Subject: Solar skimmer robot for private pools

Hello,

We sell pool-care equipment to private owners through garden centres and online. We want a solar-powered robot that roams the surface of a pool and collects leaves, insects and dust before they sink. We plan 20,000 a year. Nearly all are sold in spring, and our small service bench must turn returns round within the season. Worn parts and complete drives therefore have to come off with a cross-head screwdriver.

It should clear a strip at least 180 mm wide, take in the top 15 mm of water and hold 4 litres of catch, down to 0.25 mm. The owner lifts the catch out by hand. A normal load is 1 kg of wet leaves. Some people will haul the whole robot out by one end with 3 kg of leaves and water still in it.

Speed is up to 15 m a minute, rated power 3 W, and a charge should last 16 hours. It must also charge from an ordinary USB-C lead, whose plug body measures 12.35 x 6.5 mm. People swim beside it, so nothing on board may exceed 12 V.

It lives outdoors all season in chlorinated or salted water. It should see walls ahead, and when it still runs into one at full speed, neither may suffer. A cracked outer shell must not sink it.

For our carton and shelf, keep it within 750 x 500 x 210 mm and 6 kg.

The maker is an injection moulder with hand assembly. It has no two-shot press, and nobody on the final line solders, so wiring there must be plug-in work.

Please send us a concept with your reasoning.

Kind regards,
Purchasing, pool care

The designer's answer:

**What the pool asks of it**

The brief gives three mechanical load cases. Hauling out by one end puts (5.3 + 3) kg x 9.81 = 81 N on a handle; I use 85 N. Lifting the full catch puts (3 + 0.35) kg x 9.81 = 33 N on its handle; I use 35 N. Running into a wall at 0.25 m/s carries ½ x 5.3 x 0.25² = 0.17 J, plus what the water carried in floats and basket adds, and I allow 120 N on a single contact point. The 3 W rating is the tightest limit, because it has to cover propulsion, steering and sensing together.

**Two floats with the catch between them**

A single hull pushes floating leaves aside, so its intake has to sit at the bow. In a 750 mm hull, a 250 mm basket there has its middle 250 mm ahead of centre, and 1 kg trims the robot by 2.5 N·m. Two floats with a channel between them let the surface water straight in. The basket's middle then lies only 32 mm ahead of centre, and the same load gives 0.3 N·m. A hull and deck bridge the floats, and a hinged lid over the basket carries the solar panel.

**Buoyancy that a crack can't flood**

Sealed floats would need about 1.4 m of watertight seam each, and one crack would fill them. I let both shells flood and put a blown HDPE tank in each, with 1.2 mm walls and a single 14 mm neck closed by a spin-welded plug. Two tanks of 2.9 litres displace 5.8 litres when fully under, against 5.3 kg. I estimate a waterline 64 mm above the keels, up to a degree down by the stern.

**Taking the top layer**

A driven intake wheel would need a third motor. At 1.4 W it would take the total to over 4 W, so the intake is passive. A sloping lattice ramp leads leaves up to the basket's sill. The ramp's aft edge is at 45 mm and the sill at 40 mm, which leaves about 17 and 22 mm of water over them. The ramp pivots upward by 10 degrees when the robot is set down on something.

A passive intake can't shut, so a flap with a foam strip stands behind the sill. The inflow presses it under, and it rises when the robot stops. The basket is slotted ASA lined with 187.5 micrometre polyester mesh.

**Thrust and steering within 3 W**

One propeller with a rudder needs an extra actuator and can't turn the robot on the spot. Two propellers 140 mm apart steer by their difference in speed. The shallow water over them limits their diameter to about 55 mm. The stern plate dips to 62.5 mm above the keels over each one, just into the water, so that they draw no air.

Drag at full speed is roughly 31 Pa x 0.026 m² = 0.8 N, or 0.2 W of useful power. Each brushless motor gives 3 mN·m at 2,600 rpm. I estimate that the shaft seals take 2 mN·m, so direct drive would leave only 1 for the propeller. Two stages of 12 and 22 teeth give 3.36 to 1. At 74% efficiency that is 3 x 3.36 x 0.74 = 7.5 mN·m at 770 rpm, against an estimated 3.4 for the propeller plus 2 for the seals. The two propellers then receive 0.55 W and must turn 37% of it into thrust.

**Keeping the thrusters dry**

Each pod holds motor and gears behind an O-ring and a screwed cover. The 4 mm shaft is 316 stainless, runs in two acetal bushes and leaves through two greased lip seals. Ahead, its end bears on the gear cover; astern, an E-clip takes the thrust. The nylon idler runs between acetal gears. One screw holds each pod, and a fork of the stern plate keeps it from turning on that screw.

**Sun, battery and one sealed box**

Four cells in series would give 14.8 V, over the limit. In parallel they give 3.7 V and 13.4 Ah. The motors take 2.8 W and the logic 0.13 W, about 0.8 A in all. The 10 W panel charges at 2.2 A in full sun, which leaves 1.4 A for the battery while the robot runs.

Battery and board sit in a gasketed, vented box above the pods. Six M8 sockets in its cover take the leads of motors, sensors, panel and lamp. Motor leads rise through chutes that hold them clear of the blades. Sensor leads run under the deck, and the panel's lead has a slack loop for the lid. The USB-C socket and the slide switch sit in the box's aft wall, behind the stern fascia.

**Walls, hands and lid**

Two ultrasonic sensors look ahead. Eight rollers at the corners take the contacts they miss. Without a two-shot press, a roller with a hard core and a soft tread would be two pieces, so each is a single TPU moulding. It turns on a moulded post. With the load at the middle of the tread, 120 N x 12.6 mm over 107 mm³ gives 14 MPa at the post's root. At the tread's lower edge it is 120 N x 19.2 mm / 107 mm³ = 22 MPa, about half of ASA's yield stress; fatigue there and the stress at the post's 6 mm step have still to be worked out.

The bow handle is part of the deck. Four screws beside it share the 85 N, about 21 N of shear each, or twice that in a jerk. A push latch holds the lid, two cords stop it at 112 degrees, and four posts under it keep the basket down when the robot is carried.

**How the pieces are made**

At 20,000 a year, nearly every plastic piece is injection moulded. ASA serves for most pieces in the sun, with walls of about 2 to 3 mm and draft along the pull. The hull is the largest and fills through four hot-runner drops, with two slides for the side grips. The guards are glass-filled polypropylene. The shafts are turned, milled and ground, and mesh and foam are die cut. Motors, shaft seals, sensors, switch, latch, panel and battery are bought.

**Order of assembly and service**

Corner brackets with their rollers go onto the hull first, then floats with tanks, latch, sensor hoods and deck. The lid hooks in half open, and keepers shut its pins in. The fascia follows. Box and thrusters are built on benches, where the box is tested for leaks, and mounted on the stern plate, which goes in from below. The last four plugs are mated through a hatch under the lid. Skids and ramp finish the underside.

For service, pull off the switch knob, undo four plugs and four screws, and the whole stern plate comes out with box and drives.

**Check against the brief**

- Size: met, 660 x 452 x 190 mm over the rollers, within 750 x 500 x 210.
- Mass: met on the estimate of 5.3 kg, against 6; to be weighed.
- Strip: met, 192 mm against 180, at the foot of the basket's mouth, the narrowest place.
- Top 15 mm: 17 mm by estimate; to be tested.
- Catch: missed by estimate, and to be tested with leaves. The basket holds 216 x 244 x 94 mm, about 4.9 litres, to its rim, but only what lies below the edge of the shut flap counts. A 42 mm flap would end 71 mm above the floor, with only 3.7 litres below that. The flap is therefore 52 mm long, which gives 216 x 244 x 81 mm = 4.3 litres, and half as thick in its upper 20 mm, so that the added length adds no weight. But its foam leaves it at a slant: at 55 degrees from level the foam's lift of 6.4 g x 18 mm = 115 g·mm is used up by the part above the water, 4.4 g x 25 mm = 110 g·mm, and the little that the rest weighs under water. The edge then stands only 73 mm above the floor, with 3.8 litres below it. The foam must be about twice as thick to lift the flap nearly upright; whether it then closes, and the inflow still presses it under, has to be tested.
- Fineness: to be tested. The mesh holds back 0.19 mm, but its bond is only 1.1 mm wide at the ends of the floor's slots. Holes of 3.3 mm round the flap's pins would leave gaps of up to 0.3 mm; at 3.2 mm they leave 3.2 - 3 = 0.2 mm. The pins' knurl has to pass these holes, so it is only 0.15 mm over size, and its grip has to be tested. The shut flap also stands over 2 mm off the sides of the mouth at the waterline, so a trial must show how much dust drifts out when the robot stops.
- Speed: to be tested in a tank.
- Power: not shown. Normal running takes 2.8 + 0.13 = 2.93 W of the 3 W, but the logic's share is an estimate and a full battery gives 4.2 V. The controller must cap the motors' power, and the draw has to be measured; with both motors stalled it rises to 2.2 A x 3.7 V = 8 W until the controller stops them.
- Running time: to be tested. 13.4 / 0.8 = 16.7 hours takes the whole rated charge of a new battery; an aged one needs the sun's help, so the pack must grow or the cruising power fall before release.
- Voltage: met, 6 V nominal at the panel and about a fifth more off load, against 12 V.
- USB-C: met, with a 17 x 9 mm window for the 12.35 x 6.5 mm plug body.
- Hauling out by the bow handle or the stern grip, and lifting the full catch: to be tested, at 170 and 70 N, because a sudden pull can double the 85 and 35 N.
- Seeing walls: to be tested. The sensors sit 71 mm above the water, so a lower edge may go unseen.
- Wall contact: to be tested with the floats flooded, for roller, bracket and the pool's lining.
- Sun, chlorine and salt: to be tested over a season.
- Cracked shell: met while the tanks are whole, since the shells flood anyway and a crack takes no buoyancy.
- Screwdriver service: met for rollers, skids, complete drives, the battery under its box's ten cover screws and, once its guard is off, a propeller alone. The glued mesh is changed with the basket. A hexagon nut would need a spanner, so a cap nut with a cross recess holds the propeller; its hold in reverse has to be tested.
- Final line: met, plugs only and no two-shot piece. The motor's plug is too big for the pod's 3.3 mm lead hole, so the lead has to be passed through the pod and joined to the motor earlier, at the thruster bench.

Weak spots remain. Safety beside swimmers is missed: the guards ward off walls and toys, but a finger can pass them; a stalled blade then presses with 24 mN·m / 27.7 mm = 0.9 N at its tip. Each guard must enclose its blades ahead, behind, below and at the sides, with gaps too small for a child's finger, and the thrust this costs has to be tested. How its front lets the pod and the lead's chute through, and still comes off downward, has to be worked out. The dips over the propellers lie only a few millimetres under water, so extra weight at the bow could let air in; the trim with a full basket must be worked out, and weight moved aft if they come clear. The pod's O-ring is squeezed less at the ends of its oval than beside the two screws, so the flange's bending must be worked out and the pod leak-tested. And 91 thread-forming screws are a lot of hand work.

The model that follows still has the open guards and the thin foam. The guards, the running time and the untested handles hold up its release, and the foam must be settled before the flap's mould is ordered.

design.py (build123d, millimetres) builds the pieces and their assembly, and ends with product, the parts list, where each made piece names the folder of its shop programs. Its other words: bodies: what moves as one, the first standing still; joins: how the copies of a body hold; joints: a tree, each at 0 in the pose drawn; after: joints that move first; holds_by: the pair that keeps a setting, or hand, or load; lifts_off: kept on by its weight, or free to be pulled out; stops: copies that meet at the end of a range; couples: gears, screws, belts and cables; cables: drawn only; order: each copy with the way it comes from, and how far; show: about six seconds of the product at work; comes_out: pulls right out; slings: cloth or cord fast to two bodies; in_place: wound, tied or threaded where it sits; carries: the load of its use; yearly: how many are made in a year; spec: the ratings, loads, sizes and flows of such a product; turn: leaves its place by turning; drives: what moves each axis; tools: tool points with their payload; balances: it walks, flies, swims or balances. Part 1 of 4:

FILE: design.py
"""Solar pool skimmer: two floats under a hull and deck, a solar lid, a mesh basket and two geared propellers.

x runs to starboard, y to the bow, z up from the keels. An outline is a list of runs of points: two make a line, three an arc, more a spline.
"""
import functools
import math

from build123d import *


WALL, THIN, GAP = 2.5, 2, 0.3  # shells; small mouldings; between mouldings that only meet
DRAFT, RIB_DRAFT, PIN_DRAFT = 1, 0.7, 0.6
PILOT, PILOT_DEEP, CLEAR, BOSS, HEAD_ROOM = 2.4, 21, 3.3, 6.2, 6.4  # for ST2.9 thread-forming screws
SCREW_D, SCREW_PITCH, SHORT, LONG = 2.9, 1.3, 9.5, 13
LEAD_D = 3  # sheathed leads

# Floats
CHANNEL = 118  # half the room between the floats, at the keels
FLARE = [(1, -300), (0, -283), (0, 272), (11, 309)]  # the channel widens at both ends: by so much, at y
SEAM_LOW = 70  # the seam between hull and floats, at stern and bow
SEAM = [(-264, SEAM_LOW), (-246, 80), (-225, 87), (-180, 90), (-130, 91.5), (0, 94.5), (120, 95.5), (190, 95.5), (228, 93), (248, 84), (264, SEAM_LOW)]  # y, z
FOOT_PLAN = [(124, -296.5), (172, -292.5), (209, -263), (213, -248), (214.5, -226), (215, 0), (214.5, 220), (212.5, 244), (207, 261), (173, 289), (151, 299), (127, 306)]
SEAM_PLAN = [(124, -299), (173, -295), (211, -267), (214.5, -251), (215.5, -228), (216, 0), (215.5, 222), (214, 247), (209, 265), (174, 292), (152, 302), (127, 309)]
KEEL_EDGE = 182
KEEL = [(-306, 38, 34), (-297, 20, 34), (-285, 8, 36), (-262, 1, 32), (-215, 0, 23), (-130, 0, 21), (130, 0, 20), (205, 0, 23), (250, 4, 28), (283, 16, 28), (302, 34, 26), (316, 56, 24)]  # y, z, rise of the bilge
LEDGE_X, LEDGE_Y, LEDGE_Z = 102.5, (44, 80), (1, 4)  # carries the basket
KEY_Y, KEY_W, KEY_X, KEY_TOP = sum(LEDGE_Y) / 2, 3, (104.5, 108), 18  # a fin on the ledge, with its inboard edge at foot and top
DRAIN_W, DRAIN_L, DRAIN_PITCH = 3, 17.5, 5.1
DRAINS = [(-158, -71, 3), (-143.5, 32, 6), (-172, 32, 6)]  # port float: x, y, slots
DRAIN_HOLES, DRAIN_D = [(-158, -47), (-158, 12)], 5
POCKET = 4.4  # depth of the seats for skids and pivot blocks
SKID_X, SKID_Y, SKID_SCREW = (113, 132), (-266, -243), (124.5, -254.5)
BLOCK_X, BLOCK_Y = 135, (209, 235)
TAIL_X, TAIL_Y, TAIL_Z = (124, 134.5), 183, (2.4, 7.9)
TAIL_SCREWS = [(129.2, 189), (129.2, 204)]
SHELF_X, SHELF_Y = 110, (190, 220)
LUG_X, LUG_Y, LUG_T = 112.5, (125, 135), 4  # the ramp's cheek swings between two lugs
SKID_DRAINS, SKID_DRAIN_D = [(127.5, -247.3), (127.5, -261.7)], 3.5  # empty each float through its hollow skid
SADDLE_X, SADDLE_W = (119.5, 123), 16
JOINT_Y, JOINT_W, JOINT_DEEP = 194, 0.8, 0.3  # the fine line across shoulder, side and bilge
FLOAT_SCREWS, FLOAT_BOSS_Z, FLOAT_WELL_D = [(131, -226), (134, 156), (162, 205)], 16, 11  # from above, down wells under the deck

# A sealed air tank in each float, whose shell floods round it
TANK_AT, TANK_HALF, TANK_Z, TANK_R, TANK_WALL = (166, -40), (43, 204), (4.5, 98), 12, 1.2
TANK_PARTING, TANK_CORNER, TANK_BILGE = 51, (36, 50), (30, 17)  # its inboard corners clear the wells
NECK_X, NECK_D, NECK_L, NECK_R = 14, 14, 10, 3
FIN_X, FIN_TOP = 180, 40  # stop a tank at each end

# Hull
HULL_TOP, CROWN_Z, HULL_WALL = 152, 160, 3  # its flat top is WALL thick
CROWN_PLAN = [(124, -290), (170, -286), (209, -259), (213, -245), (214.2, -224), (214.7, 0), (214.2, 216), (212, 236), (207, 252), (168, 276), (148, 285), (124, 290)]
HULL_PROUD = 0.6  # over the floats at SEAM_LOW, so that both drafts meet at the high seam
SHOULDER_X = (222, 200, 180, 160, 124)
SHOULDER = [(-306, 42, 61, 76, 88, 100), (-286, 59, 80, 96, 109, 122), (-262, 72, 94, 108, 119, 130), (-230, 86, 106, 117, 126, 134),
            (-135, 90, 110, 121, 130, 138), (0, 93, 113, 123, 131, 139), (190, 94, 112, 122, 131, 139), (232, 91, 110, 120, 130, 139),
            (258, 76, 101, 115, 127, 138), (280, 56, 85, 104, 122, 136), (316, 30, 58, 82, 106, 128)]  # y, then z at each SHOULDER_X
HAUNCH = [(128, -286, 156), (161, -140, 132), (176, -235, 118), (124, -296, 108)]  # apex, fore foot, corner, aft foot
STERN_BLEND = 0.4  # share of the transom's height over the seam that rounds into the shoulder
MOUTH_SPRING = 141  # where the arch of the mouth leaves the channel's sides
GRIP_Y, GRIP_BACK, GRIP_FLOOR, GRIP_ROOF = (-131, 85), 134, 103, 128.5
GRIP_RIM_X = (165, 208)
GRIP_LIP_X = 160.5  # the grip's roof ends in a blunt lip, on which the fingers lift
BAY_X, BAY_Y = 116, (-103, 166)
BROW_X, BROW_R, BROW_TOP, BROW_FRONT = 155, 14.5, 134, [(141, 285), (169, 277)]  # the round boss on each bow shoulder
HULL_RIBS, RIB_FOOT = (-165, 120, 205), 87  # locate the floats and hold the tanks down
STERN_CUT, NOTCH_X, NOTCH_Y = -269, 109, -242.5
DECK_SCREWS = [(108, 238), (108, 270)]  # from below, in the mouth
EAR_X, EAR_Y, EAR_W = 123, (-148, 105), 10  # the deck's ears, screwed from above under the lid
LUG_SCREW = (114, -257.5)  # through fascia and hull into the deck
LATCH_AT, LATCH, LATCH_SEAT, STRIKE_SPAN, STRIKE_T = (0, 205), (12, 8, 22), 4, 24, 1.5
LATCH_RIB_Y, LATCH_RIB_DEEP, LATCH_RIB_T = 189, 20, 1.4  # spans the channel behind the hoods, so that the latch stands firm under a push
SENSOR_LEAD_HOLE, LEAD_NOTCH_Y = (48, 206), -205
HATCH_X, HATCH_Y = 78, (-214, -158)  # under the lid, over the plugs
SCUPPERS, SCUPPER_D = [(0, 182), (0, -130), (125, 30)], 8  # drain the hull's top

# Deck and lid
DECK_PLAN = [[(0, -274), (70, -276.5), (124, -283)], [(124, -283), (131, -282)], [(131, -282), (143.5, -240), (153, -188), (160, -142)],
             [(160, -142), (155.5, -40), (150, 70)], [(150, 70), (152.5, 97), (167, 133), (176.5, 168), (179, 202), (177.5, 228), (171, 247), (160, 262), (140, 275), (119, 282)],
             [(119, 282), (76, 293), (39, 299), (0, 301)]]
TRIM = [(119, 173), (140, 165), (160, 150), (172, 138), (186, 119)]  # x, z: the deck's sloping sides
PANEL_X, PANEL_Y, PANEL_Z, PANEL_T = 105.5, (-227, 175), (181, 167), 2.5
PANEL_TILT = math.degrees(math.atan2(PANEL_Z[1] - PANEL_Z[0], PANEL_Y[1] - PANEL_Y[0]))
ARCH_Y, ARCH_TOP, ARCH_EDGE, NOSE_TOP, STERN_TOP = 184, 190, 176.5, 184.5, 175.5
LID_X, LID_AFT, LID_FORE, LID_GAP, LID_FOOT = 127, -238, 226, 1.2, 160.5
LID_PLAN = [[(0, LID_AFT), (101, LID_AFT)], [(101, LID_AFT), (119.4, -230.4), (LID_X, -212)], [(LID_X, -212), (LID_X, 186)],
            [(LID_X, 186), (121, 203), (104, 212.5)], [(104, 212.5), (50, 222.5), (0, LID_FORE)]]
TABS_Y, TAB_W, TAB_OVER, TAB_T = (-148, -65.5, 17, 99), 9, 3.5, 1.5
LINER_SCREWS = [(70, -233), (117, -195), (117, -70), (117, 55), (117, 172)]
HINGE_X, HINGE_W, HINGE_Y, HINGE_Z, KNUCKLE_R, HINGE_NOTCH = 70, 29.5, -250, 176, 5, -257.5
HINGE_PIN_D, HINGE_PIN_L, HINGE_KNURL, CHEEK_T = 3, 40, (3.1, 13), 3
KEEPER_Z, KEEPER_SPAN, KEEPER_HALF, KEEPER_SADDLE, GUSSET_DEEP = 169.5, 48, 6.8, 3.6, 8
POST_X, POST_Y, POST_L, POST_GAP = (110.5, 114.5), (-40, 80), 14, 2  # hold the basket down, and keep the lid open over one that isn't seated
LID_OPEN, JUNCTION = 112, (-44, -205)
STAY_D, KNOT_D, STAY_ON_HULL, STAY_ON_LID = 2.5, 6, (125, -110), (117, -58)  # a cord at each side stops the lid
WINDOW_Y, WINDOW_L, WINDOW_W, WINDOW_H = 13.5, 179, 29, 4.5
WINDOW_CUT_L, WINDOW_CUT_W = 167, 17
SLOT_L, SLOT_W, SLOT_PITCH = 45, 4, 55
LAMP_AT, LAMP_Z, LAMP_D = (-105, -262), 179, 6
HANDLE_HOLE = [[(0, 244), (35, 243.6), (66, 242.5)], [(66, 242.5), (71.5, 244.5), (73, 250)], [(73, 250), (68, 270)],
               [(68, 270), (65.5, 274), (61, 276.2)], [(61, 276.2), (30, 279.3), (0, 280.3)]]
HANDLE_MOUTH = [[(0, 232), (38, 231), (74, 228)], [(74, 228), (84, 230.5), (87, 239)], [(87, 239), (79, 271)],
                [(79, 271), (75, 278), (67, 281)], [(67, 281), (33, 284.3), (0, 285.5)]]
HANDLE_FLARE = [(146, -0.12), (158, 0.04), (170, 0.26), (182, 0.64), (194, 1.25)]  # z, share of the way from hole to mouth

# Stern fascia
FASCIA_X, FASCIA_LIP = 123.5, 63
FASCIA = [(60, -298.5, -296.5), (80, -299, -297.5), (100, -297.5, -296.5), (120, -292, -293.5), (140, -285.5, -289.5), (160, -279.5, -286), (180, -274, -283)]  # z, y in the middle, y at the sides
STERN_GRIP = [[(0, 123), (91, 123)], [(91, 123), (99, 129), (95, 139)], [(95, 139), (55, 154), (0, 160)]]  # x, z
STERN_GRIP_END, GRIP_BLEND, SLOT_BLEND = -246, 2.5, 0.8
BAND_Z, BAND_DEEP = (166, 157), 0.5  # the band under the deck's edge: its foot in the middle and at the sides
CONTROL_X, CONTROL_Z = 57, 98  # the slider to starboard, the charging port to port
SLIDER_SLOT, SLIDER_W, SLIDER_TRAVEL, LEVER = (28, 7), 14, 12, 4
PORT, PORT_FACE, PLUG_CAP = (17, 9, 3), -298.4, (30, 11)  # the window takes a USB-C plug's 12.35 x 6.5 overmould
TETHER_X, TETHER_D = -12.2, 2.4  # the cap's anchor

# Stern plate and electronics box
PLATE_X, PLATE_Y, PLATE_Z = 116.7, (-293.5, -103.5), 68
PLATE_TOP = PLATE_Z + WALL
AFT_SCREW, FORE_SCREW, WELL_TOP = (97.5, -271), (106, -114.5), 127
DIP_PLAN, DIP_Z = (40, 101, -251, -214), 62.5  # the plate dips into the water over each propeller, which then draws no air
CHUTE_Y, CHUTE_FOOT, CHUTE_T = -226.2, 29, 1.6  # holds each motor's lead clear of the blades
BUTTRESS_X, BUTTRESS_Y = 71, -96.5
BOX_X, BOX_Y, BOX_Z, BOX_R = 82, (-280, -150), (78, 112), 8
COVER_Z, COVER_LIP, COVER_RIB, GASKET_H, GROOVE = 114, 4.5, 8, 2.5, 3.2
BOX_PARTING = COVER_Z - COVER_LIP - 0.3
COLUMN_OUT, COLUMN_X, COLUMN_Y, COVER_FLANGE = 6, 32, (-258, -215, -172), 9.8
SOCKET_X, SOCKET_Y, SOCKET_D, SOCKET_PITCH, SOCKET_H = (-60, -36, -12, 12, 36, 60), -176, 10, 0.75, 6  # M8 sockets in the cover
COUPLING_D, COUPLING_L, PLUG_D, PLUG_H, PLUG_TAIL = 8, 5, 10, 14, 18  # their angled plugs
USB_D, USB_PITCH, USB_MOUTH, PANEL_FLAT = 12, 1, -293, 0.5
LEVER_END, SWITCH_BODY = -293.3, (28, 10, 10)
BATTERY, BATTERY_Y, PAD = (76, 69, 19.5), -240, (60, 50, 8)  # four 18650 cells side by side
BOARD, BOARD_Y, BOARD_Z, BOARD_T, BOARD_HOLE = (152, 36, 2), -184.5, 91.5, 1.6, 3.2  # length, width, corner radius
BOARD_SCREWS = [(-72, 12), (0, 12), (72, 12), (-34, -12), (34, -12)]  # from the board's middle
BATTERY_PLUG, CHARGE_PLUG, SWITCH_PLUG, LEAD_PLUG_Y = (-18, -13), (-62, -13), (18, -13), 13.5
VENT_AT, VENT_D = (55, -215), 12

# Thrusters: each pod is built along its own z, aft from its front face, with x outboard from the propeller shaft
PROP_X, PROP_Z, POD_Y = 70, 33, -161
MODULE, PINION_TEETH, WHEEL_TEETH, SHIFT, BACKLASH = 0.7, 12, 22, 0.3, 0.14
STAGE = WHEEL_TEETH / PINION_TEETH
IDLER_X = MODULE * (PINION_TEETH + WHEEL_TEETH) / 2
MOTOR_X = 2 * IDLER_X
CASE_X, CASE_HALF, CASE_R, CASE_L = (-11.2, 31.4), 11.5, 8, 16
FLANGE_R, FLANGE_T, CASE_SCREW_Y, PRY_NOTCH = 14, 3, 16.2, (6, 1)  # the cover's flange and its two ears
PLATE_R, RING_D, RING_GROOVE = 10.9, 1.5, (2, 1.1)  # the case's O-ring lies round the gear plate, squeezed 27%
MOTOR_D, MOTOR_L, MOTOR_NOSE, MOTOR_SHAFT, MOTOR_OUT = 20, 30, 6.1, 2, 9.5
MOTOR_SCREW_SPAN, MOTOR_SCREW_D, MOTOR_SCREW_L = 14, 2, 5  # M2
MOTOR_FACE, MOTOR_ROOM_END, MOTOR_WALL = CASE_L + THIN, 51, 1.7
LEAD_SEAT, LEAD_SEAL_L, LEAD_SQUEEZE = 5.2, 3.8, 0.3  # seals the motor's lead
BARREL_D, BARREL_END, NOSE_D, NOSE_END = 18, 52, 11.5, 61
WEB_END = 50  # a web ties the two barrels together, so that the flange stays flat on the O-ring
SHAFT_D, SHAFT_Z, SHOULDER_Z, LEAD_IN, FLAT = 4, (4, 85), 74, (0.2, 0.7), 0.5  # the seals pass over thread and flat without touching
THREAD_D, THREAD_PITCH, THREAD_L, WASHER = 3, 0.5, 4.5, (3.2, 7, 0.5)  # M3
CAP_NUT = (6, 5.5, 3.7)  # diameter, height, depth of its blind thread
CLIP_Z, CLIP_T, CLIP_GROOVE = 14.3, 0.6, 3.2  # DIN 6799
BUSH_SEAT, BUSH_L, BUSH_FLANGE, BUSH_FLANGE_T = 6.6, 5, 7.7, 1  # the clip traps the fore bush's flange, the seals the aft one's
SEAL_D, SEAL_W, SEAL_Z = 8, 2, 56  # two lip seals 4 x 8 x 2 with grease between them, outside the aft bush
IDLER_PIN_D, IDLER_PIN_L = 2, 16
SLOW_MESH, FAST_MESH, END_PLAY = (4.5, 9.3), (9.8, 13.5), 0.4  # z of the two stages
PINION_Z = (FAST_MESH[0] - 0.5, FAST_MESH[1] + 0.7)
POD_TAB_X, POD_TAB_END, POD_TAB_T, POD_SCREW = 45.5, 43, 4.5, (41.2, 28)
FORK_X, FORK_T, FORK_PRONG, FORK_PLAY, FORK_FLARE = 5.5, 1.6, 3, 0.15, 12  # a fork of the stern plate keeps each pod from turning on its screw
HUB_D, HUB_Z, BLADE_Z, BLADES, PROP_PITCH = 11, (62.7, 81.5), 76, 3, 42
BLADE = [(4, 3.4, 2.6), (9, 6.5, 2.2), (14, 9.3, 1.9), (19, 11, 1.7), (23.5, 9.8, 1.5), (26.3, 6.6, 1.3), (27.7, 2.6, 1.2)]  # radius, half width, thickness
GUARD_X, GUARD_Y, GUARD_FOOT, GUARD_R, GUARD_T = (27, 114), (-231, -221), 0.5, 32, 3.5
GUARD_SCREWS, GUARD_TOE, TOE_T = [(32, -215), (109, -215)], -210.5, 4.5
BOW_Y, BOW_W, BOW_R, BOW_H = -254.2, 4.2, 18, 10

# Basket
BASKET_X, BASKET_Y, BASKET_Z, BASKET_R, SCOOP_R = 110, (-92, 156), (LEDGE_Z[1], 100), 9, 36
RIM_AFT, RIM_X, SILL_Z, SILL_X = -101.5, 114, 40, 100
SIEVE_W, SIEVE_PITCH, SIEVE_X, SIEVE_FIRST, FLOOR_SLOTS, AFT_SLOTS, AFT_SLOT_Z = 9.2, 17.8, (4.6, 99.5), -69, 11, 11, 86
AFT_PITCH, AFT_SLOT_Y, COMB_PITCH = 17.6, -85, 6.4
STUDS = [(59.5, -60.1), (59.5, 100.1)]
MESH_T, MESH_X, MESH_FORE, MESH_TOP = 0.5, 100.6, 118, 92  # 187.5 micrometre polyester
KEY_CATCH, KEY_PLAY, KEY_STRAIGHT = 8.5, 1.2, 4  # a V-mouthed pocket finds each key
BAIL_Y, BAIL_T, BAIL_REACH, BAIL_GRIP = 34, 4.4, 132, 13  # over the basket's centre of gravity
PIN_D, PIN_L, PIN_HEAD, PIN_HUB, PIN_PLAY = 3, 12, (5.2, 1.8), (7.2, 11), 0.4  # headed pivots of bail and flap
BAIL_Z = BASKET_Z[1] + BAIL_T / 2

# Floating flap behind the sill: the inflow presses it under, and it rises to keep the catch in when the robot stops or backs
FLAP_Y, FLAP_Z, FLAP_X, FLAP_L, FLAP_HUB_X = 146.5, 36, 103.5, 52, 107.5
FLAP_LEAN, FLAP_SWING, FLAP_REST_Y = 9.84, 90, 134  # shut, it leans forward on the cheeks of the mouth
FLAP_FOAM, FLAP_FOAM_AT, FLAP_THIN = (190, 10, 4), 27, 20  # so much of its upper end is half as thick

# Intake ramp
RAMP_X, RAMP_Y, RAMP_Z, RAMP_T = 113, (164, 261), (45, 12), 4  # the top face, aft and fore
BAR_PITCH, BAR_GAP, BAR_SLOTS, RAMP_FRAME = 6.4, 3.2, 35, 3.5
WAVE_Y, WAVE_H = (179, 205, 232), 2.8
WAVE = [(0, 14, 4), (17, -2.5, 7), (35, 23, 3), (53.5, -4.5, 8), (73, 23, 3), (94, -4, 9), (114, 19, 0)]  # corners: x, y from the trough, radius
RINGS = [(0, 202, 10.5), (92, 202, 8.5), (0, 237, 8.5), (75, 238, 10.5)]  # x, y, hole
CHEEK_Z, CHEEK_TAIL, PIVOT_Y, PIVOT_Z, PIVOT_D, PIVOT_END, RAMP_SWING = 5, 130, 222, 12, 5, 124, 10

# Ultrasonic sensors, under the bow
HOOD_X, HOOD_W, HOOD_Y, HOOD_Z = 48, 60, (192, 243.5), 121
HOOD_SCREW = (21, 205)  # to each side of a hood's middle
SENSOR_D, SENSOR_L, SENSOR_Z, SLEEVE_D, SLEEVE_LIP = 16, 20, 135, 19, 1.5

# Corner rollers: a bracket's x runs through both rollers, its y into the hull
CORNERS = [(177, -302.5, 17), (179.3, 299.8, 157.5)]  # starboard stern and bow: x, y, angle
ROLLER_D, ROLLER_SPAN, ROLLER_Z, ROLLER_WEB = 37, 61, (44, 63.5), 47.5
KNURLS, KNURL_DEPTH, KNURL_TOP = 24, 0.45, 58
LOBE_R, WAIST, CAP_Z = 17, 8.5, 64
POST_D, POST_ROOT_D, POST_STEP, POST_RIBS = 6, 10, 52, 6
TONGUE, TOWER_Y, TOWER_SPAN, TOWER_TOP = [(38, 22), (20, 32.5)], 24, 22, 82  # inside the hull


def slope(degrees):
    return math.tan(math.radians(degrees))


def between(rows, t):
    """The row at t, on curves that pass through the rows and never overshoot them."""
    k = max(0, min(len(rows) - 2, sum(r[0] <= t for r in rows) - 1))
    rate = lambda i, c: (rows[i + 1][c] - rows[i][c]) / (rows[i + 1][0] - rows[i][0])
    h, out = rows[k + 1][0] - rows[k][0], []
    s = (t - rows[k][0]) / h
    for c in range(1, len(rows[0])):
        r = [rate(max(0, min(len(rows) - 2, i)), c) for i in (k - 1, k, k + 1)]
        p, q = (2 * a * b / (a + b) if a * b > 0 else 0 for a, b in zip(r, r[1:]))
        out.append((1 + 2 * s) * (1 - s) ** 2 * rows[k][c] + s * (1 - s) ** 2 * h * p + s * s * (3 - 2 * s) * rows[k + 1][c] + s * s * (s - 1) * h * q)
    return out


def steps(first, last, count):
    return [first + (last - first) * k / count for k in range(count + 1)]


def spread(count, pitch):
    return [(k - (count - 1) / 2) * pitch for k in range(count)]


def mirrored(spots):
    """The spots, and the same to port."""
    return [(s * x, *rest) for x, *rest in spots for s in ((1, -1) if x else (1,))]


def mix(a, b, share):
    return [tuple(u + (v - u) * share for u, v in zip(p, q)) for p, q in zip(a, b)]


def polygon(points):
    return [[a, b] for a, b in zip(points, points[1:] + points[:1])]


def closed(runs):
    """The runs, with a line across each gap between them."""
    return [r for a, b in zip(runs, runs[1:] + runs[:1]) for r in ([a] if a[-1] == b[0] else [a, [a[-1], b[0]]]) if len(r) > 1]


def both_sides(half):
    """The closed outline of which half is the side at +x."""
    runs = half + [[(-x, y) for x, y in run[::-1]] for run in half[::-1]]
    for k in (len(half) - 1, -1):
        a, b = runs[k], runs[k + 1]
        if a[-1][0] == 0:
            runs[k], runs[k + 1] = ([a[0], b[-1]] if len(a) == 2 else a + b[1:]), None
    return closed([run for run in runs if run])


def rounded(x0, x1, y0, y1, r=0.0):
    """A rectangle with round corners; r of half its width makes a slot."""
    if not r:
        return polygon([(x0, y0), (x1, y0), (x1, y1), (x0, y1)])
    centres = [(x1 - r, y0 + r), (x1 - r, y1 - r), (x0 + r, y1 - r), (x0 + r, y0 + r)]
    on = lambda c, a: (round(c[0] + r * math.cos(math.radians(a)), 9), round(c[1] + r * math.sin(math.radians(a)), 9))
    return closed([[on(c, 90 * k + a) for a in (-90, -45, 0)] for k, c in enumerate(centres)])


def oblong(x, y, length, width):
    return rounded(x - length / 2, x + length / 2, y - width / 2, y + width / 2, min(length, width) / 2)


def wire(runs, plane, inset=0.0):
    """The outline, counter-clockwise on the plane, moved inward by inset."""
    edge = lambda run: Edge.make_line(*run) if len(run) == 2 else Edge.make_three_point_arc(*run) if len(run) == 3 else Edge.make_spline(run)
    runs = moved = [[Vector(p) for p in run] for run in runs]
    if inset:
        normals = [[Vector(-t.Y, t.X) for t in map(edge(run).tangent_at, run)] for run in runs]
        moved = [[p + n * inset for p, n in zip(run, ns)] for run, ns in zip(runs, normals)]
        for k, run in enumerate(runs):
            a, b = normals[k - 1][-1], normals[k][0]
            moved[k - 1][-1] = moved[k][0] = run[0] + (a + b) * (inset / (1 + a.dot(b)))
    return Wire([edge([plane.from_local_coords(p) for p in run]) for run in moved])


def level(z):
    return Plane.XY.offset(z)


def station(y):
    return Plane.XZ.offset(-y)


def abeam(x):
    return Plane.YZ.offset(x)


def prism(runs, start, end, draft=0.0, inset=0.0, on=level):
    """The outline drawn from start to end, narrowing by the draft."""
    first = wire(runs, on(start), inset)
    if not draft:
        return Solid.extrude(Face(first), on(end).origin - on(start).origin)
    return Solid.make_loft([first, wire(runs, on(end), inset + abs(end - start) * slope(draft))], True)


def block(x0, x1, y0, y1, z0, z1):
    return Solid.make_box(abs(x1 - x0), abs(y1 - y0), abs(z1 - z0), Plane((min(x0, x1), min(y0, y1), min(z0, z1))))


def rod(u, v, start, end, d, draft=0.0, on=level):
    """A round post, d across at start, narrowing by the draft."""
    base = Plane(on(start).from_local_coords((u, v)), z_dir=on(end).origin - on(start).origin)
    high = abs(end - start)
    return Solid.make_cone(d / 2, d / 2 - high * slope(draft), high, base) if draft else Solid.make_cylinder(d / 2, high, base)


def boss(x, y, tip, root):
    return rod(x, y, tip, root, BOSS, -RIB_DRAFT)


def pilot(x, y, mouth, end):
    """A screw's pilot hole, with a lead-in."""
    to = lambda depth: mouth + math.copysign(min(depth, abs(end - mouth)), end - mouth)
    return rod(x, y, mouth, to(PILOT_DEEP), PILOT, PIN_DRAFT) + rod(x, y, mouth, to(0.6), PILOT + 0.8, 40)


def to_port(shape):
    return shape.mirror(Plane.YZ)


def pair(*shapes):
    return [s for shape in shapes for s in (shape, to_port(shape))]


def behind(shape, a, b, c, inset=0.0):
    """What lies behind the plane through three points, which run counter-clockwise seen from outside."""
    a, b, c = map(Vector, (a, b, c))
    out = (b - a).cross(c - a).normalized()
    return shape.split(Plane(a - out * inset, z_dir=out), keep=Keep.BOTTOM)


def float_plan(p):
    """The starboard float from above: transom, corner, quarter, side, bow, corner and nose."""
    return closed([p[0:2], p[1:3], p[2:5], p[4:7], p[6:9], p[8:10], p[9:12], [(-10, p[-1][1])], [(-10, p[0][1])]])


def panel_z(y):
    return PANEL_Z[0] + (y - PANEL_Y[0]) * slope(PANEL_TILT)


def ramp_z(y):
    return RAMP_Z[0] + (y - RAMP_Y[0]) * (RAMP_Z[1] - RAMP_Z[0]) / (RAMP_Y[1] - RAMP_Y[0])


def swung(y, z, about, degrees):
    """A point of the side view, turned about another; a positive angle lifts what lies ahead."""
    u, v, a = y - about[0], z - about[1], math.radians(degrees)
    return about[0] + u * math.cos(a) - v * math.sin(a), about[1] + u * math.sin(a) + v * math.cos(a)


def cheek_back():
    """The upper edge of the tail of the ramp's cheek."""
    return [(RAMP_Y[0] - 8, CHEEK_Z + 14), (CHEEK_TAIL, CHEEK_Z + 8)]


def ears():
    return [(EAR_X, y) for y in EAR_Y]


def strike_screws():
    return [(LATCH_AT[0] + dx, LATCH_AT[1]) for dx in spread(2, STRIKE_SPAN)]


def sloping(z_of, x, y0, y1, low, high):
    """A slab across the robot, from low to high over a sloping plane."""
    return prism(polygon([(y0, z_of(y0) + low), (y1, z_of(y1) + low), (y1, z_of(y1) + high), (y0, z_of(y0) + high)]), x[0], x[1], on=abeam)


def corner_places(sides=(1, -1)):
    return [Pos(s * x, y, 0) * Rot(0, 0, s * angle) for x, y, angle in CORNERS for s in sides]


def tower_spots(sides=(1, -1)):
    return [tuple((place * Pos(x, TOWER_Y)).position)[:2] for place in corner_places(sides) for x in spread(2, TOWER_SPAN)]


@functools.cache
def under_seam(lift=0.0):
    """All that lies below the seam between hull and floats."""
    curve = [(y, between(SEAM, y)[0] + lift) for y in steps(SEAM[0][0], SEAM[-1][0], 33)]
    rest = [(400, curve[-1][1]), (400, -100), (-400, -100), (-400, curve[0][1])]
    return Solid.make_loft([wire(closed([curve, *([p] for p in rest)]), abeam(x)) for x in (-300, 300)], True)


def channel_side(x):
    return [(x + FLARE[0][0], -330), *((x + out, y) for out, y in FLARE), (x + FLARE[-1][0] + 6, 330)]


@functools.cache
def channel(grow=0.0, lean=-1):
    """The water's way between the floats, which widens downward."""
    def at(z):
        side = channel_side(CHANNEL - RIB_FOOT * slope(RIB_DRAFT) + grow + lean * (z - RIB_FOOT) * slope(RIB_DRAFT))
        return wire(polygon(side + [(-x, y) for x, y in side[::-1]]), level(z))
    return Solid.make_loft([at(-10), at(200)], True)


@functools.cache
def float_body(inset=0.0):
    """The starboard float, before the seam cuts it off: a flat keel with a bilge outboard, rising to stern and bow."""
    def at(y):
        (z, bilge), rate = between(KEEL, y), between(KEEL, y + 0.5)[0] - between(KEEL, y - 0.5)[0]
        z += inset * (math.hypot(1, rate) - 1)
        runs = [[(90, z), (KEEL_EDGE, z)], [(KEEL_EDGE, z), (203, z + 0.4 * bilge), (222, z + bilge)], [(226, 130)], [(90, 130)]]
        return wire(closed(runs), station(y), inset)
    keel = Solid.make_loft([at(y) for y in steps(KEEL[0][0], KEEL[-1][0], 44)])
    sides = Solid.make_loft([wire(float_plan(mix(FOOT_PLAN, SEAM_PLAN, z / SEAM_LOW)), level(z), inset) for z in (-2, 110)], True)
    return (sides & keel) - channel(inset)


@functools.cache
def deck_top(inset=0.0):
    """All that lies under the top of deck and lid: flat at the stern, sunk along the panel, arched at the bow."""
    def at(y, middle, edge, ridge=PANEL_X + 0.5):
        crown = [(ridge * u, middle - (middle - edge) * u * u) for u in (1, 0.5, 0, -0.5, -1)]
        runs = [[(TRIM[-1][0], 90)], TRIM[::-1], crown, [(-x, z) for x, z in TRIM], [(-TRIM[-1][0], 90)]]
        return wire(closed(runs), station(y), inset)
    aft, fore = PANEL_Z
    return Solid.make_loft([at(-290, STERN_TOP, STERN_TOP - 1.5, 116), at(LID_AFT + 2, aft, aft), at(PANEL_Y[0] - 1, aft, aft),
                            at(PANEL_Y[1] + 0.5 + 0.7 * inset, fore, fore), at(ARCH_Y + 0.7 * inset, ARCH_TOP, ARCH_EDGE), at(312, NOSE_TOP, ARCH_EDGE - 1.5)], True)


def skirt(inset=0.0):
    """The hull's upright wall under the deck's edge."""
    return prism(both_sides(DECK_PLAN), 85, 200, 1.5, inset - 1)


@functools.cache
def skirt_room():
    """Inside the skirt, as the mould forms it from above."""
    return prism(both_sides(DECK_PLAN), 200, 120, RIB_DRAFT, 3.1)


def shoulder_z(x, y):
    return between(sorted(zip(SHOULDER_X, between(SHOULDER, y))), x)[0]


def stern_blend(k, inset=0.0):
    """What rounds the starboard shoulder into the transom (0) or the corner beside it (1)."""
    a, b, crown = (Vector(p) for p in (*SEAM_PLAN[k:k + 2], CROWN_PLAN[k + 1]))
    inward = Vector(0, 0, 1).cross(b - a).normalized()
    lean = (crown - b).dot(inward) / (CROWN_Z - SEAM_LOW)

    def at(share):
        foot = a + (b - a) * share
        on_face = lambda z: (lean * (z - SEAM_LOW) - HULL_PROUD, z)
        on_top = lambda u: (u, shoulder_z(*tuple(foot + inward * u)[:2]))
        u, z = on_top(on_face(on_top(0)[1])[0])
        reach = STERN_BLEND * (z - SEAM_LOW)
        (u0, z0), (u1, z1) = on_face(z - reach), on_top(u + 0.8 * reach)
        arc = [(u0 - 0.5, z0), ((u0 + 2 * u + u1) / 4, (z0 + 2 * z + z1) / 4), (u1, z1 + 1.6)]
        return wire(closed([arc, [(u1, 135)], [(-8, 135)], [(-8, z0)]]), Plane(foot, inward, inward.cross(Vector(0, 0, 1))), -inset)
    return Solid.make_loft([at(share) for share in steps(-0.2, 1.1, 4)])


@functools.cache
def hull_body(inset=0.0):
    """The starboard half of the hull's outside, before seam, mouth and grip are cut; with an inset, the room under its top."""
    def at(y):
        rates = [b - a for a, b in zip(between(SHOULDER, y - 0.5), between(SHOULDER, y + 0.5))]
        curve = [(x, z - inset * (math.hypot(1, r) - 1)) for x, z, r in zip(SHOULDER_X, between(SHOULDER, y), rates)]
        return wire(closed([[(226, 10)], curve, [(-20, curve[-1][1])], [(-20, 10)]]), station(y), inset)
    shoulders = Solid.make_loft([at(y) for y in steps(SHOULDER[0][0], SHOULDER[-1][0], 26)])
    sides = Solid.make_loft([wire(float_plan(mix(SEAM_PLAN, CROWN_PLAN, (z - SEAM_LOW) / (CROWN_Z - SEAM_LOW))), level(z), inset - HULL_PROUD) for z in (60, CROWN_Z)], True)
    apex, fore, corner, aft = HAUNCH
    haunch = behind(behind(block(100, 200, -310, -135, 95, HULL_TOP - 1 - inset), apex, corner, fore, inset), apex, aft, corner, inset)
    cabin = skirt(inset) & block(-5, 200, -320, 320, 96, HULL_TOP - min(inset, WALL) if inset else 199) & deck_top(WALL + GAP + inset)
    if not inset:
        cabin -= skirt_room() & block(-10, 200, -320, 320, HULL_TOP, 199)
    return ((shoulders - stern_blend(0, inset) - stern_blend(1, inset) + haunch) & sides) + cabin + brow(inset)


def brow(inset=0.0):
    """The round boss on the starboard bow shoulder, with a raked face."""
    (x0, y0), (x1, y1), z = *BROW_FRONT, BROW_TOP - BROW_R
    arch = [[(BROW_X + BROW_R * math.cos(math.radians(a)), z + BROW_R * math.sin(math.radians(a))) for a in (6, 90, 174)], [(BROW_X - BROW_R - 1.5, 104)], [(BROW_X + BROW_R + 1.5, 104)]]
    return behind(prism(closed(arch), 248, 295, inset=inset, on=station), (x0, y0, BROW_TOP), (x1, y1, BROW_TOP), (x1, y1 + 3, 104), inset)


def joint_line(body, x, way):
    """The fine groove across a body, outboard of x; way is 1 where its faces look up, and -1 where they look down."""
    return block(x, 230, JOINT_Y - JOINT_W / 2, JOINT_Y + JOINT_W / 2, -5, 135) - body.moved(Pos(-JOINT_DEEP, 0, -way * JOINT_DEEP))


def float_wells(grow=0.0):
    """The driver's way down to each screw of the starboard float."""
    return [rod(x, y, FLOAT_BOSS_Z + WALL - grow * WALL / THIN, HULL_TOP + 2, FLOAT_WELL_D + 2 * grow, -RIB_DRAFT) for x, y in FLOAT_SCREWS]


def mouth(lift=0.0, narrow=0.0):
    """The arched way in at the bow."""
    arch = [[(135, MOUTH_SPRING - 2.5 + lift), (0, HULL_TOP - WALL - 0.5 + lift), (-135, MOUTH_SPRING - 2.5 + lift)], [(-135, 0)], [(135, 0)]]
    return prism(closed(arch), 250, 325, on=station) & channel(-narrow)


def side_grip(grow=0.0, end=230):
    """The hand's room in the starboard shoulder."""
    y0, y1 = GRIP_Y
    return Solid.make_loft([wire(rounded(y0 + 3, y1 - 3, GRIP_FLOOR + 7, GRIP_ROOF, 3), abeam(GRIP_BACK - grow), -grow),
                            wire(rounded(y0, y1, GRIP_FLOOR - 1, GRIP_ROOF + 1.8, 6), abeam(end), -grow)], True)


def grip_blends():
    """Round the edge at each end of the starboard grip."""
    def at(y, sunk):
        curve = [(x, shoulder_z(x, y) + 0.5 - sunk * math.sin(math.pi * k / 6)) for k, x in enumerate(steps(*GRIP_RIM_X, 6))]
        return wire(closed([curve, *([(x, 140)] for x in GRIP_RIM_X[::-1])]), station(y))
    return [Solid.make_loft([at(y + way * out, sunk) for out, sunk in ((-2.6, 4), (-1, 1.7), (2, 0))]) for y, way in zip(GRIP_Y, (-1, 1))]


def grip_lip():
    """Takes the thin edge off the roof of the starboard grip."""
    y0, y1 = GRIP_Y
    return prism(rounded(GRIP_LIP_X, GRIP_LIP_X + 20, y0 + 2.4, y1 - 2.4, 3), GRIP_ROOF - 4, GRIP_ROOF + 6, -DRAFT)


def grip_tower(grow):
    """The block that holds a grip, grown from the hand's room; it runs up to the hull's top, where it is cored out."""
    y0, y1 = GRIP_Y
    at = lambda z_in, z_out, out: Wire.make_polygon([(GRIP_BACK - out, y0 + 3 - out, z_in), (230, y0 - out, z_out), (230, y1 + out, z_out), (GRIP_BACK - out, y1 - 3 + out, z_in)])
    return Solid.make_loft([at(GRIP_FLOOR + 7 - grow, GRIP_FLOOR - 1 - grow, grow), at(HULL_TOP + 10, HULL_TOP + 10, grow + 0.8)], True)


def grip_trough(grow=0.0):
    return grip_tower(grow - 0.2) & block(100, 200, -200, 200, GRIP_ROOF + HULL_WALL - grow, 200)


@functools.cache
def handle_hole(grow=0.0):
    """The hand's way through the bow: a flared mouth over a throat."""
    at = lambda share: [mix(a, b, share) for a, b in zip(both_sides(HANDLE_HOLE), both_sides(HANDLE_MOUTH))]
    return Solid.make_loft([wire(at(share), level(z), -grow) for z, share in HANDLE_FLARE])


@functools.cache
def fascia_body(inset=0.0):
    """All that lies ahead of the stern face."""
    def at(z, middle, side):
        curve = [(130 * u, middle + (side - middle) * u * u + inset) for u in (-1, -0.5, 0, 0.5, 1)]
        return wire(closed([curve, [(130, -225)], [(-130, -225)]]), level(z))
    return Solid.make_loft([at(*row) for row in FASCIA])


def fascia_x(z):
    return FASCIA_X - (z - 120) * slope(RIB_DRAFT)


def stern_cut():
    """The fascia's room in the hull."""
    return prism(both_sides([[(fascia_x(z) + GAP, z) for z in (40, 200)]]), -340, STERN_CUT, on=station)


def stern_grip(grow=0.0):
    return prism(both_sides(STERN_GRIP), -302, STERN_GRIP_END + grow, 1.5, -grow, station)


def fascia_blend(runs, r, inset=0.0):
    """Rounds the rim of an opening in the stern face."""
    def on_face(p, deep):
        middle, side = between(FASCIA, p.Z)
        return p.X, middle + (side - middle) * (p.X / 130) ** 2 + deep, p.Z

    def at(grow, y=None, deep=0.0):
        edges = wire(runs, station(y or 0), inset - grow).edges()
        return Wire([Edge.make_spline([p if y else on_face(p, deep) for p in edge.positions(steps(0, 1, 8))]) for edge in edges])
    turns = [(r * (1 - math.sin(a)), r * (1 - math.cos(a))) for a in map(math.radians, (30, 55))]
    return Solid.make_loft([at(r, -305), at(r, deep=-0.3), *(at(grow, deep=deep) for grow, deep in turns), at(-0.4, deep=r + 0.5), at(-0.5, -270)], True)


def bracket_outline():
    """Two lobes with a waist between them, and a tongue that enters the hull."""
    on_lobe = lambda a: (ROLLER_SPAN / 2 + LOBE_R * math.cos(math.radians(a)), LOBE_R * math.sin(math.radians(a)))
    return both_sides([[(0, -WAIST), (11, -10), on_lobe(-122)], [on_lobe(-122), on_lobe(-45), on_lobe(26)], [on_lobe(26), TONGUE[0]], TONGUE])


def bracket_notches(lower=0.0):
    """Where the starboard brackets and their rollers pass through the float's rim."""
    notch = prism(bracket_outline(), CAP_Z - GAP - lower, 100, -DRAFT, -GAP)
    notch += [rod(x, 0, ROLLER_Z[0] - 1 - lower, SEAM_LOW + 1, ROLLER_D + 2, -DRAFT) for x in spread(2, ROLLER_SPAN)]
    return [place * notch for place in corner_places((1,))]


def keel_pockets(grow=0.0):
    """Seats for the skid, and for the pivot block with its tail and saddle."""
    seat = lambda x0, x1, y0, y1, top, r: prism(rounded(x0, x1, y0, y1, r), top + grow, -3, -DRAFT, -0.2 - grow)
    return [seat(SKID_X[0] - 6, SKID_X[1], *SKID_Y, POCKET, 2), seat(SHELF_X - 3, BLOCK_X, *BLOCK_Y, POCKET, 3), seat(*TAIL_X, TAIL_Y, BLOCK_Y[0] + 8, TAIL_Z[1], 4),
            seat(SHELF_X - 2, PIVOT_END + 0.3, PIVOT_Y - SADDLE_W / 2, PIVOT_Y + SADDLE_W / 2, PIVOT_Z + PIVOT_D / 2 + 0.25, 1)]


def tank_body(inset=0.0):
    """The starboard tank about its middle: drafted both ways from its parting, with a bilge and round edges."""
    (x, y), (z0, z1), (cx, cy), (bx, bz) = TANK_HALF, TANK_Z, TANK_CORNER, TANK_BILGE
    with BuildPart() as tank:
        with BuildSketch(level(TANK_PARTING)) as plan:
            Polygon((x, -y), (x, y), (cx - x, y), (-x, y - cy), (-x, cy - y), (cx - x, -y), align=None)
            fillet(plan.vertices(), 1.5 * TANK_R)
            offset(amount=-inset)
        extrude(plan.sketch, amount=z1 - inset - TANK_PARTING, taper=DRAFT)
        mirror(extrude(plan.sketch, amount=TANK_PARTING - z0 - inset, taper=DRAFT, mode=Mode.PRIVATE), about=level(TANK_PARTING))
        add(behind(tank.part, (x - bx, 0, z0), (x - bx, 1, z0), (x, 0, z0 + bz), inset), mode=Mode.REPLACE)
        fillet([e for e in tank.edges() if e.bounding_box().max.Z < z0 + bz + 3 or e.center().Z > z1 - 3], TANK_R - inset)
        add(rod(NECK_X, TANK_PARTING, y - 5, y + NECK_L + inset, NECK_D - 2 * inset, on=station))
        fillet([e for e in tank.edges(Select.NEW) if e.center().Y < y + 1], NECK_R + inset)
    return tank.part


def liner_body(inset=0.0):
    """All that lies under the liner's top: a flange, and a raised bed for the panel."""
    y0, y1 = PANEL_Y
    bed = [(s * (PANEL_X - 2 - inset), y, panel_z(y) - PANEL_T - inset) for s, y in ((-1, y0 + 3 + inset), (1, y0 + 3 + inset), (1, y1 - 3 - inset), (-1, y1 - 3 - inset))]
    foot = [(s * (PANEL_X + 3 - inset), y, LID_FOOT - 3) for s, y in ((-1, y0 - 3 + inset), (1, y0 - 3 + inset), (1, y1 + 2 - inset), (-1, y1 + 2 - inset))]
    return Solid.make_loft([Wire.make_polygon(foot), Wire.make_polygon(bed)], True) + block(-200, 200, -300, 300, 100, LID_FOOT - inset)


def box_outline():
    return rounded(-BOX_X, BOX_X, *BOX_Y, BOX_R)


def columns():
    return mirrored([(BOX_X + COLUMN_OUT, y) for y in COLUMN_Y] + [(COLUMN_X, BOX_Y[0] - COLUMN_OUT), (COLUMN_X, BOX_Y[1] + COLUMN_OUT)])


def box_feet():
    return mirrored([(BOX_X + COLUMN_OUT, y) for y in COLUMN_Y[::2]])


def board_screws():
    return [(x, BOARD_Y + y, BOARD_Z) for x, y in BOARD_SCREWS]


def aft_wall():
    """The outside of the box's aft wall, behind the charging port."""
    return BOX_Y[0] + (BOX_Z[1] - CONTROL_Z) * slope(RIB_DRAFT)


def case_outline():
    return rounded(*CASE_X, -CASE_HALF, CASE_HALF, CASE_R)


def pod_outline(r):
    """An oval about the shaft and the motor."""
    return rounded(-r, MOTOR_X + r, -r, r, r)


def case_screws():
    return [(IDLER_X, y) for y in spread(2, 2 * CASE_SCREW_Y)]


def motor_screws():
    return [(MOTOR_X, y) for y in spread(2, MOTOR_SCREW_SPAN)]


def case_flange(start, end):
    """The flange of pod or cover, with an ear for each screw."""
    ears = rounded(IDLER_X - 4, IDLER_X + 4, -CASE_SCREW_Y - 4, CASE_SCREW_Y + 4, 4)
    return prism(pod_outline(FLANGE_R), start, end, DRAFT) + prism(ears, start, end, DRAFT)

def d_section(d, flat, at=(0, 0)):
    """A circle with a flat on its +y side."""
    y = d / 2 - flat
    x = math.sqrt(d * d / 4 - y * y)
    left, foot, right = ((at[0] + u, at[1] + v) for u, v in ((-x, y), (0, -d / 2), (x, y)))
    return closed([[left, foot, right], [left]])


def gear_outline(teeth, shift, turn=0.0):
    """Involute teeth of 20 degrees; one stands on +x, unless turned by a share of the pitch."""
    pitch, pressure = MODULE * teeth / 2, math.radians(20)
    base, tip, root = pitch * math.cos(pressure), pitch + MODULE * (1 + shift), pitch - MODULE * (1.25 - shift)
    involute = lambda r: math.sqrt(max((r / base) ** 2 - 1, 0)) - math.acos(min(base / r, 1))
    half = (MODULE * (math.pi / 2 + 2 * shift * math.tan(pressure)) - BACKLASH / 2) / (2 * pitch) + involute(pitch)
    radii, runs = steps(max(base, root), tip, 2), []
    for k in range(teeth):
        on = lambda r, side: (r * math.cos(a := 2 * math.pi * (k + turn) / teeth + side * (half - involute(r))), r * math.sin(a))
        runs += [[on(root, -1)], [on(r, -1) for r in radii], [on(r, 1) for r in radii[::-1]], [on(root, 1)]]
    return closed(runs)


def blade_rise(radius):
    return PROP_PITCH / (2 * math.pi * max(radius, BLADE[1][0]))


def blade_section(radius, half, thick):
    """A blade's section, square to its radius: a lens along the helix."""
    rise = blade_rise(radius)
    at = lambda u, t: (u * half, BLADE_Z + u * half * rise + t * math.hypot(1, rise) / 2)
    return wire(closed([[at(-1, -0.8), at(0, -thick), at(1, -0.8)], [at(1, 0.8), at(0, thick), at(-1, 0.8)]]), abeam(radius))


def guard_hoop(start, end, inset=0.0):
    """The ring round the starboard propeller, open at the top; it narrows aft."""
    return prism(rounded(*GUARD_X, GUARD_FOOT, PLATE_Z + GUARD_R + 10, GUARD_R), start, end, RIB_DRAFT, inset, station)


def guard_bow(inset=0.0, back=0.0):
    """The bar behind the starboard propeller and all that it encloses, moved in at its legs by inset and at its back by back."""
    x0, x1, fore, lean = GUARD_X[0] + 0.2 + inset, GUARD_X[1] - 0.2 - inset, GUARD_Y[0] + 1 + inset, 0.4
    y, r = BOW_Y + back, BOW_R - inset
    corner = [(x0 + lean / 4, y + r), (x0 + lean + r * (1 - math.sqrt(0.5)), y + r * (1 - math.sqrt(0.5))), (x0 + lean + r, y)]
    wedge = prism(rounded(0, 140, PROP_Z - BOW_H / 2, PROP_Z + BOW_H / 2), GUARD_Y[0] + 5, BOW_Y - 1, 3.5, on=station)
    return prism(closed([corner, [(x1 - lean, y)], [(x1, fore)], [(x0, fore)]]), 20, 50) & wedge


@functools.cache
def basket_body(inset=0.0):
    """A drafted tub with a scoop at its front."""
    with BuildPart() as tub:
        with BuildSketch(level(BASKET_Z[0] + inset)):
            with Locations((0, sum(BASKET_Y) / 2)):
                Rectangle(2 * (BASKET_X - inset), BASKET_Y[1] - BASKET_Y[0] - 2 * inset)
        extrude(amount=BASKET_Z[1] - BASKET_Z[0] + 20, taper=-DRAFT)
        fillet(tub.edges().group_by(Axis.Z)[0].sort_by(Axis.Y)[-1], SCOOP_R - inset)
        fillet([e for e in tub.edges() if e.center().Z < BASKET_Z[1] and (abs(e.center().X) > 1 or e.center().Y < 0)], BASKET_R - inset)
    return tub.part


def basket_mouth():
    top = BASKET_Z[1] + 20
    side = [[(SILL_X - 4, SILL_Z), (SILL_X - 1.2, SILL_Z + 1.2), (SILL_X, SILL_Z + 4)], [(SILL_X, SILL_Z + 4), (SILL_X + (top - SILL_Z) * slope(RIB_DRAFT), top)]]
    return prism(both_sides(side), BASKET_Y[1] - 7, BASKET_Y[1] + 10, on=station)


def key_pockets(grow=0.0):
    """In both lower edges of the basket: a V that leads each key into a straight slot."""
    z0, top, half = BASKET_Z[0], KEY_TOP + 0.5, KEY_W / 2 + 0.4
    neck = KEY_TOP - KEY_STRAIGHT
    side = [(KEY_CATCH + (KEY_CATCH - half) / (neck - z0), z0 - 1), (half, neck), (half - 0.1, top)]
    pocket = prism(polygon([(KEY_Y + u, z) for u, z in side] + [(KEY_Y - u, z) for u, z in side[::-1]]), SILL_X - 2, RIM_X, inset=-grow, on=abeam)
    x = KEY_X[0] - KEY_PLAY
    return pair(behind(pocket, (x, 0, z0), (x + 1, 0, top), (x, 1, z0), -grow))


def basket_wall(z):
    """The outside of the basket's side wall."""
    return BASKET_X + (z - BASKET_Z[0]) * slope(DRAFT)


def pivots():
    """y and z of the bail's and the flap's pins, and the x under their heads."""
    return [(BAIL_Y, BAIL_Z, basket_wall(BASKET_Z[1]) + 0.6 + PIN_PLAY), (FLAP_Y, FLAP_Z, basket_wall(FLAP_Z) + 0.1 + PIN_PLAY)]


def pin_ways(out=RIM_X + 1):
    """Through the basket's starboard wall, with room for the heads."""
    return [rod(y, z, x - 4, x, PIN_D + 0.2, on=abeam) + rod(y, z, x - PIN_PLAY, out, PIN_HEAD[0] + 2 * GAP, -DRAFT, abeam) for y, z, x in pivots()]


def pin_holes(head, out=RIM_X):
    """The holes for the knurled ends of two pins whose heads lie at x = +-head."""
    return pair(rod(0, 0, head - PIN_L - 0.5, out, PIN_D - 0.06, on=abeam))


def aft_slots():
    """The slots up the basket's aft wall, which begin in its floor."""
    low = BASKET_Z[0] + 1.2
    return [prism(oblong(x, (low + AFT_SLOT_Z) / 2, SIEVE_W, AFT_SLOT_Z - low), AFT_SLOT_Y + 3, RIM_AFT - 5, -RIB_DRAFT, on=station) for x in spread(AFT_SLOTS, AFT_PITCH)]


def mesh_bend():
    """The mesh follows the basket's floor, its aft corner and its aft wall: the corner's centre and inner radius."""
    r = BASKET_R - THIN
    return BASKET_Y[0] + THIN + r * slope(45 - DRAFT / 2), BASKET_Z[0] + THIN + r, r - MESH_T


def hood_outline():
    half, (y0, y1) = HOOD_W / 2, HOOD_Y
    return both_sides([[(half - 5, y0), (half, y0 + 5)], [(half, y1 - 12), (half - 12, y1)]])


@functools.cache
def make_starboard_float():
    screws = [(*SKID_SCREW, POCKET), *((x, y, TAIL_Z[1]) for x, y in TAIL_SCREWS)]
    aft, fore = (TANK_AT[1] + y for y in spread(2, 2 * (TANK_HALF[1] + GAP)))
    fins = [prism(rounded(FIN_X - 0.7, FIN_X + 0.7, a, b), FIN_TOP, 0, -RIB_DRAFT) for a, b in ((-320, aft), (fore, fore + 20))]
    fins += [prism(rounded(CHANNEL + 10, KEEL_EDGE, y - 0.9, y + 0.9), 0, TANK_Z[0], DRAFT) for y in HULL_RIBS[:2]]  # bear the tank
    fins += [prism(rounded(x - a, x + a, y - b, y + b), 0, FLOAT_BOSS_Z - 3, DRAFT) for x, y in FLOAT_SCREWS for a, b in ((7, 0.9), (0.9, 7))]
    posts = [boss(x, y, FLOAT_BOSS_Z, 0) for x, y in FLOAT_SCREWS]
    (ya, za), (yb, zb) = (swung(*p, (PIVOT_Y, PIVOT_Z), -RAMP_SWING) for p in cheek_back())
    lifted = zb + (za - zb) * (LUG_Y[1] - yb) / (ya - yb)
    (y0, y1), (z0, z1), half = LEDGE_Y, LEDGE_Z, KEY_W / 2
    ledge = [(y0, z0), (y1, z0), (y1, z1), (KEY_Y + half, z1), (KEY_Y + half, KEY_TOP - 2), (KEY_Y + half - 0.7, KEY_TOP),
             (KEY_Y - half + 0.7, KEY_TOP), (KEY_Y - half, KEY_TOP - 2), (KEY_Y - half, z1), (y0, z1)]
    lead_in = prism(polygon([(LEDGE_X - 1, z1 - 0.15), (KEY_X[0], z1 - 0.15), (KEY_X[1], KEY_TOP + 0.5), (LEDGE_X - 1, KEY_TOP + 0.5)]), KEY_Y - KEY_W, KEY_Y + KEY_W, on=station)
    with BuildPart() as part:
        add(float_body())
        add(float_body(WALL).cut(*keel_pockets(WALL), *fins, *posts, *(boss(x, y, z + 11, z) for x, y, z in screws)), mode=Mode.SUBTRACT)
        add(under_seam(), mode=Mode.INTERSECT)
        add(bracket_notches() + keel_pockets() + [pilot(x, y, z, z + 9) for x, y, z in screws], mode=Mode.SUBTRACT)
        add([joint_line(float_body(), KEEL_EDGE + 1, -1), *(pilot(x, y, FLOAT_BOSS_Z, WALL) for x, y in FLOAT_SCREWS)], mode=Mode.SUBTRACT)
        add([rod(x, y, POCKET - 1, POCKET + WALL + 1, SKID_DRAIN_D) for x, y in SKID_DRAINS], mode=Mode.SUBTRACT)
        add([block(LUG_X, CHANNEL + 1, *LUG_Y, z, z + LUG_T) for z in (CHEEK_Z - LUG_T, lifted)])
        add(prism(polygon(ledge), CHANNEL + 1, LEDGE_X, RIB_DRAFT, -0.1, abeam) - lead_in)
    return part.part


def make_port_float():
    with BuildPart() as part:
        add(to_port(make_starboard_float()))
        with BuildSketch(level(-1)):
            with Locations([(x, y + dy) for x, y, count in DRAINS for dy in spread(count, DRAIN_PITCH)]):
                Rectangle(DRAIN_L, DRAIN_W)
            with Locations(DRAIN_HOLES):
                Circle(DRAIN_D / 2)
        extrude(amount=WALL + 2, mode=Mode.SUBTRACT)
    return part.part


def make_air_tank():
    with BuildPart() as part:
        add(tank_body())
        add(tank_body(TANK_WALL), mode=Mode.SUBTRACT)
    return part.part


def make_tank_plug():
    """A cup with its flange over z = 0, spin-welded into the neck by the two ribs inside it."""
    r = NECK_D / 2 - TANK_WALL
    with BuildPart() as part:
        with BuildSketch(Plane.XZ):
            Polygon((0, -5), (r - 0.5, -5), (r - 0.05, -4.4), (r, 0), (NECK_D / 2, 0), (NECK_D / 2, 1.5), (r - 1.4, 1.5), (r - 1.6, -3.5), (0, -3.5), align=None)
        revolve(axis=Axis.Z)
        with BuildSketch(level(-3.5)):
            Rectangle(2 * r - 1.5, 1.2)
            Rectangle(1.2, 2 * r - 1.5)
        extrude(amount=3, taper=DRAFT)
    return part.part


def ceiling(room, x, y):
    return max(p.Z for p, _ in room.find_intersection_points(Axis((x, y, 0), (0, 0, 1))))
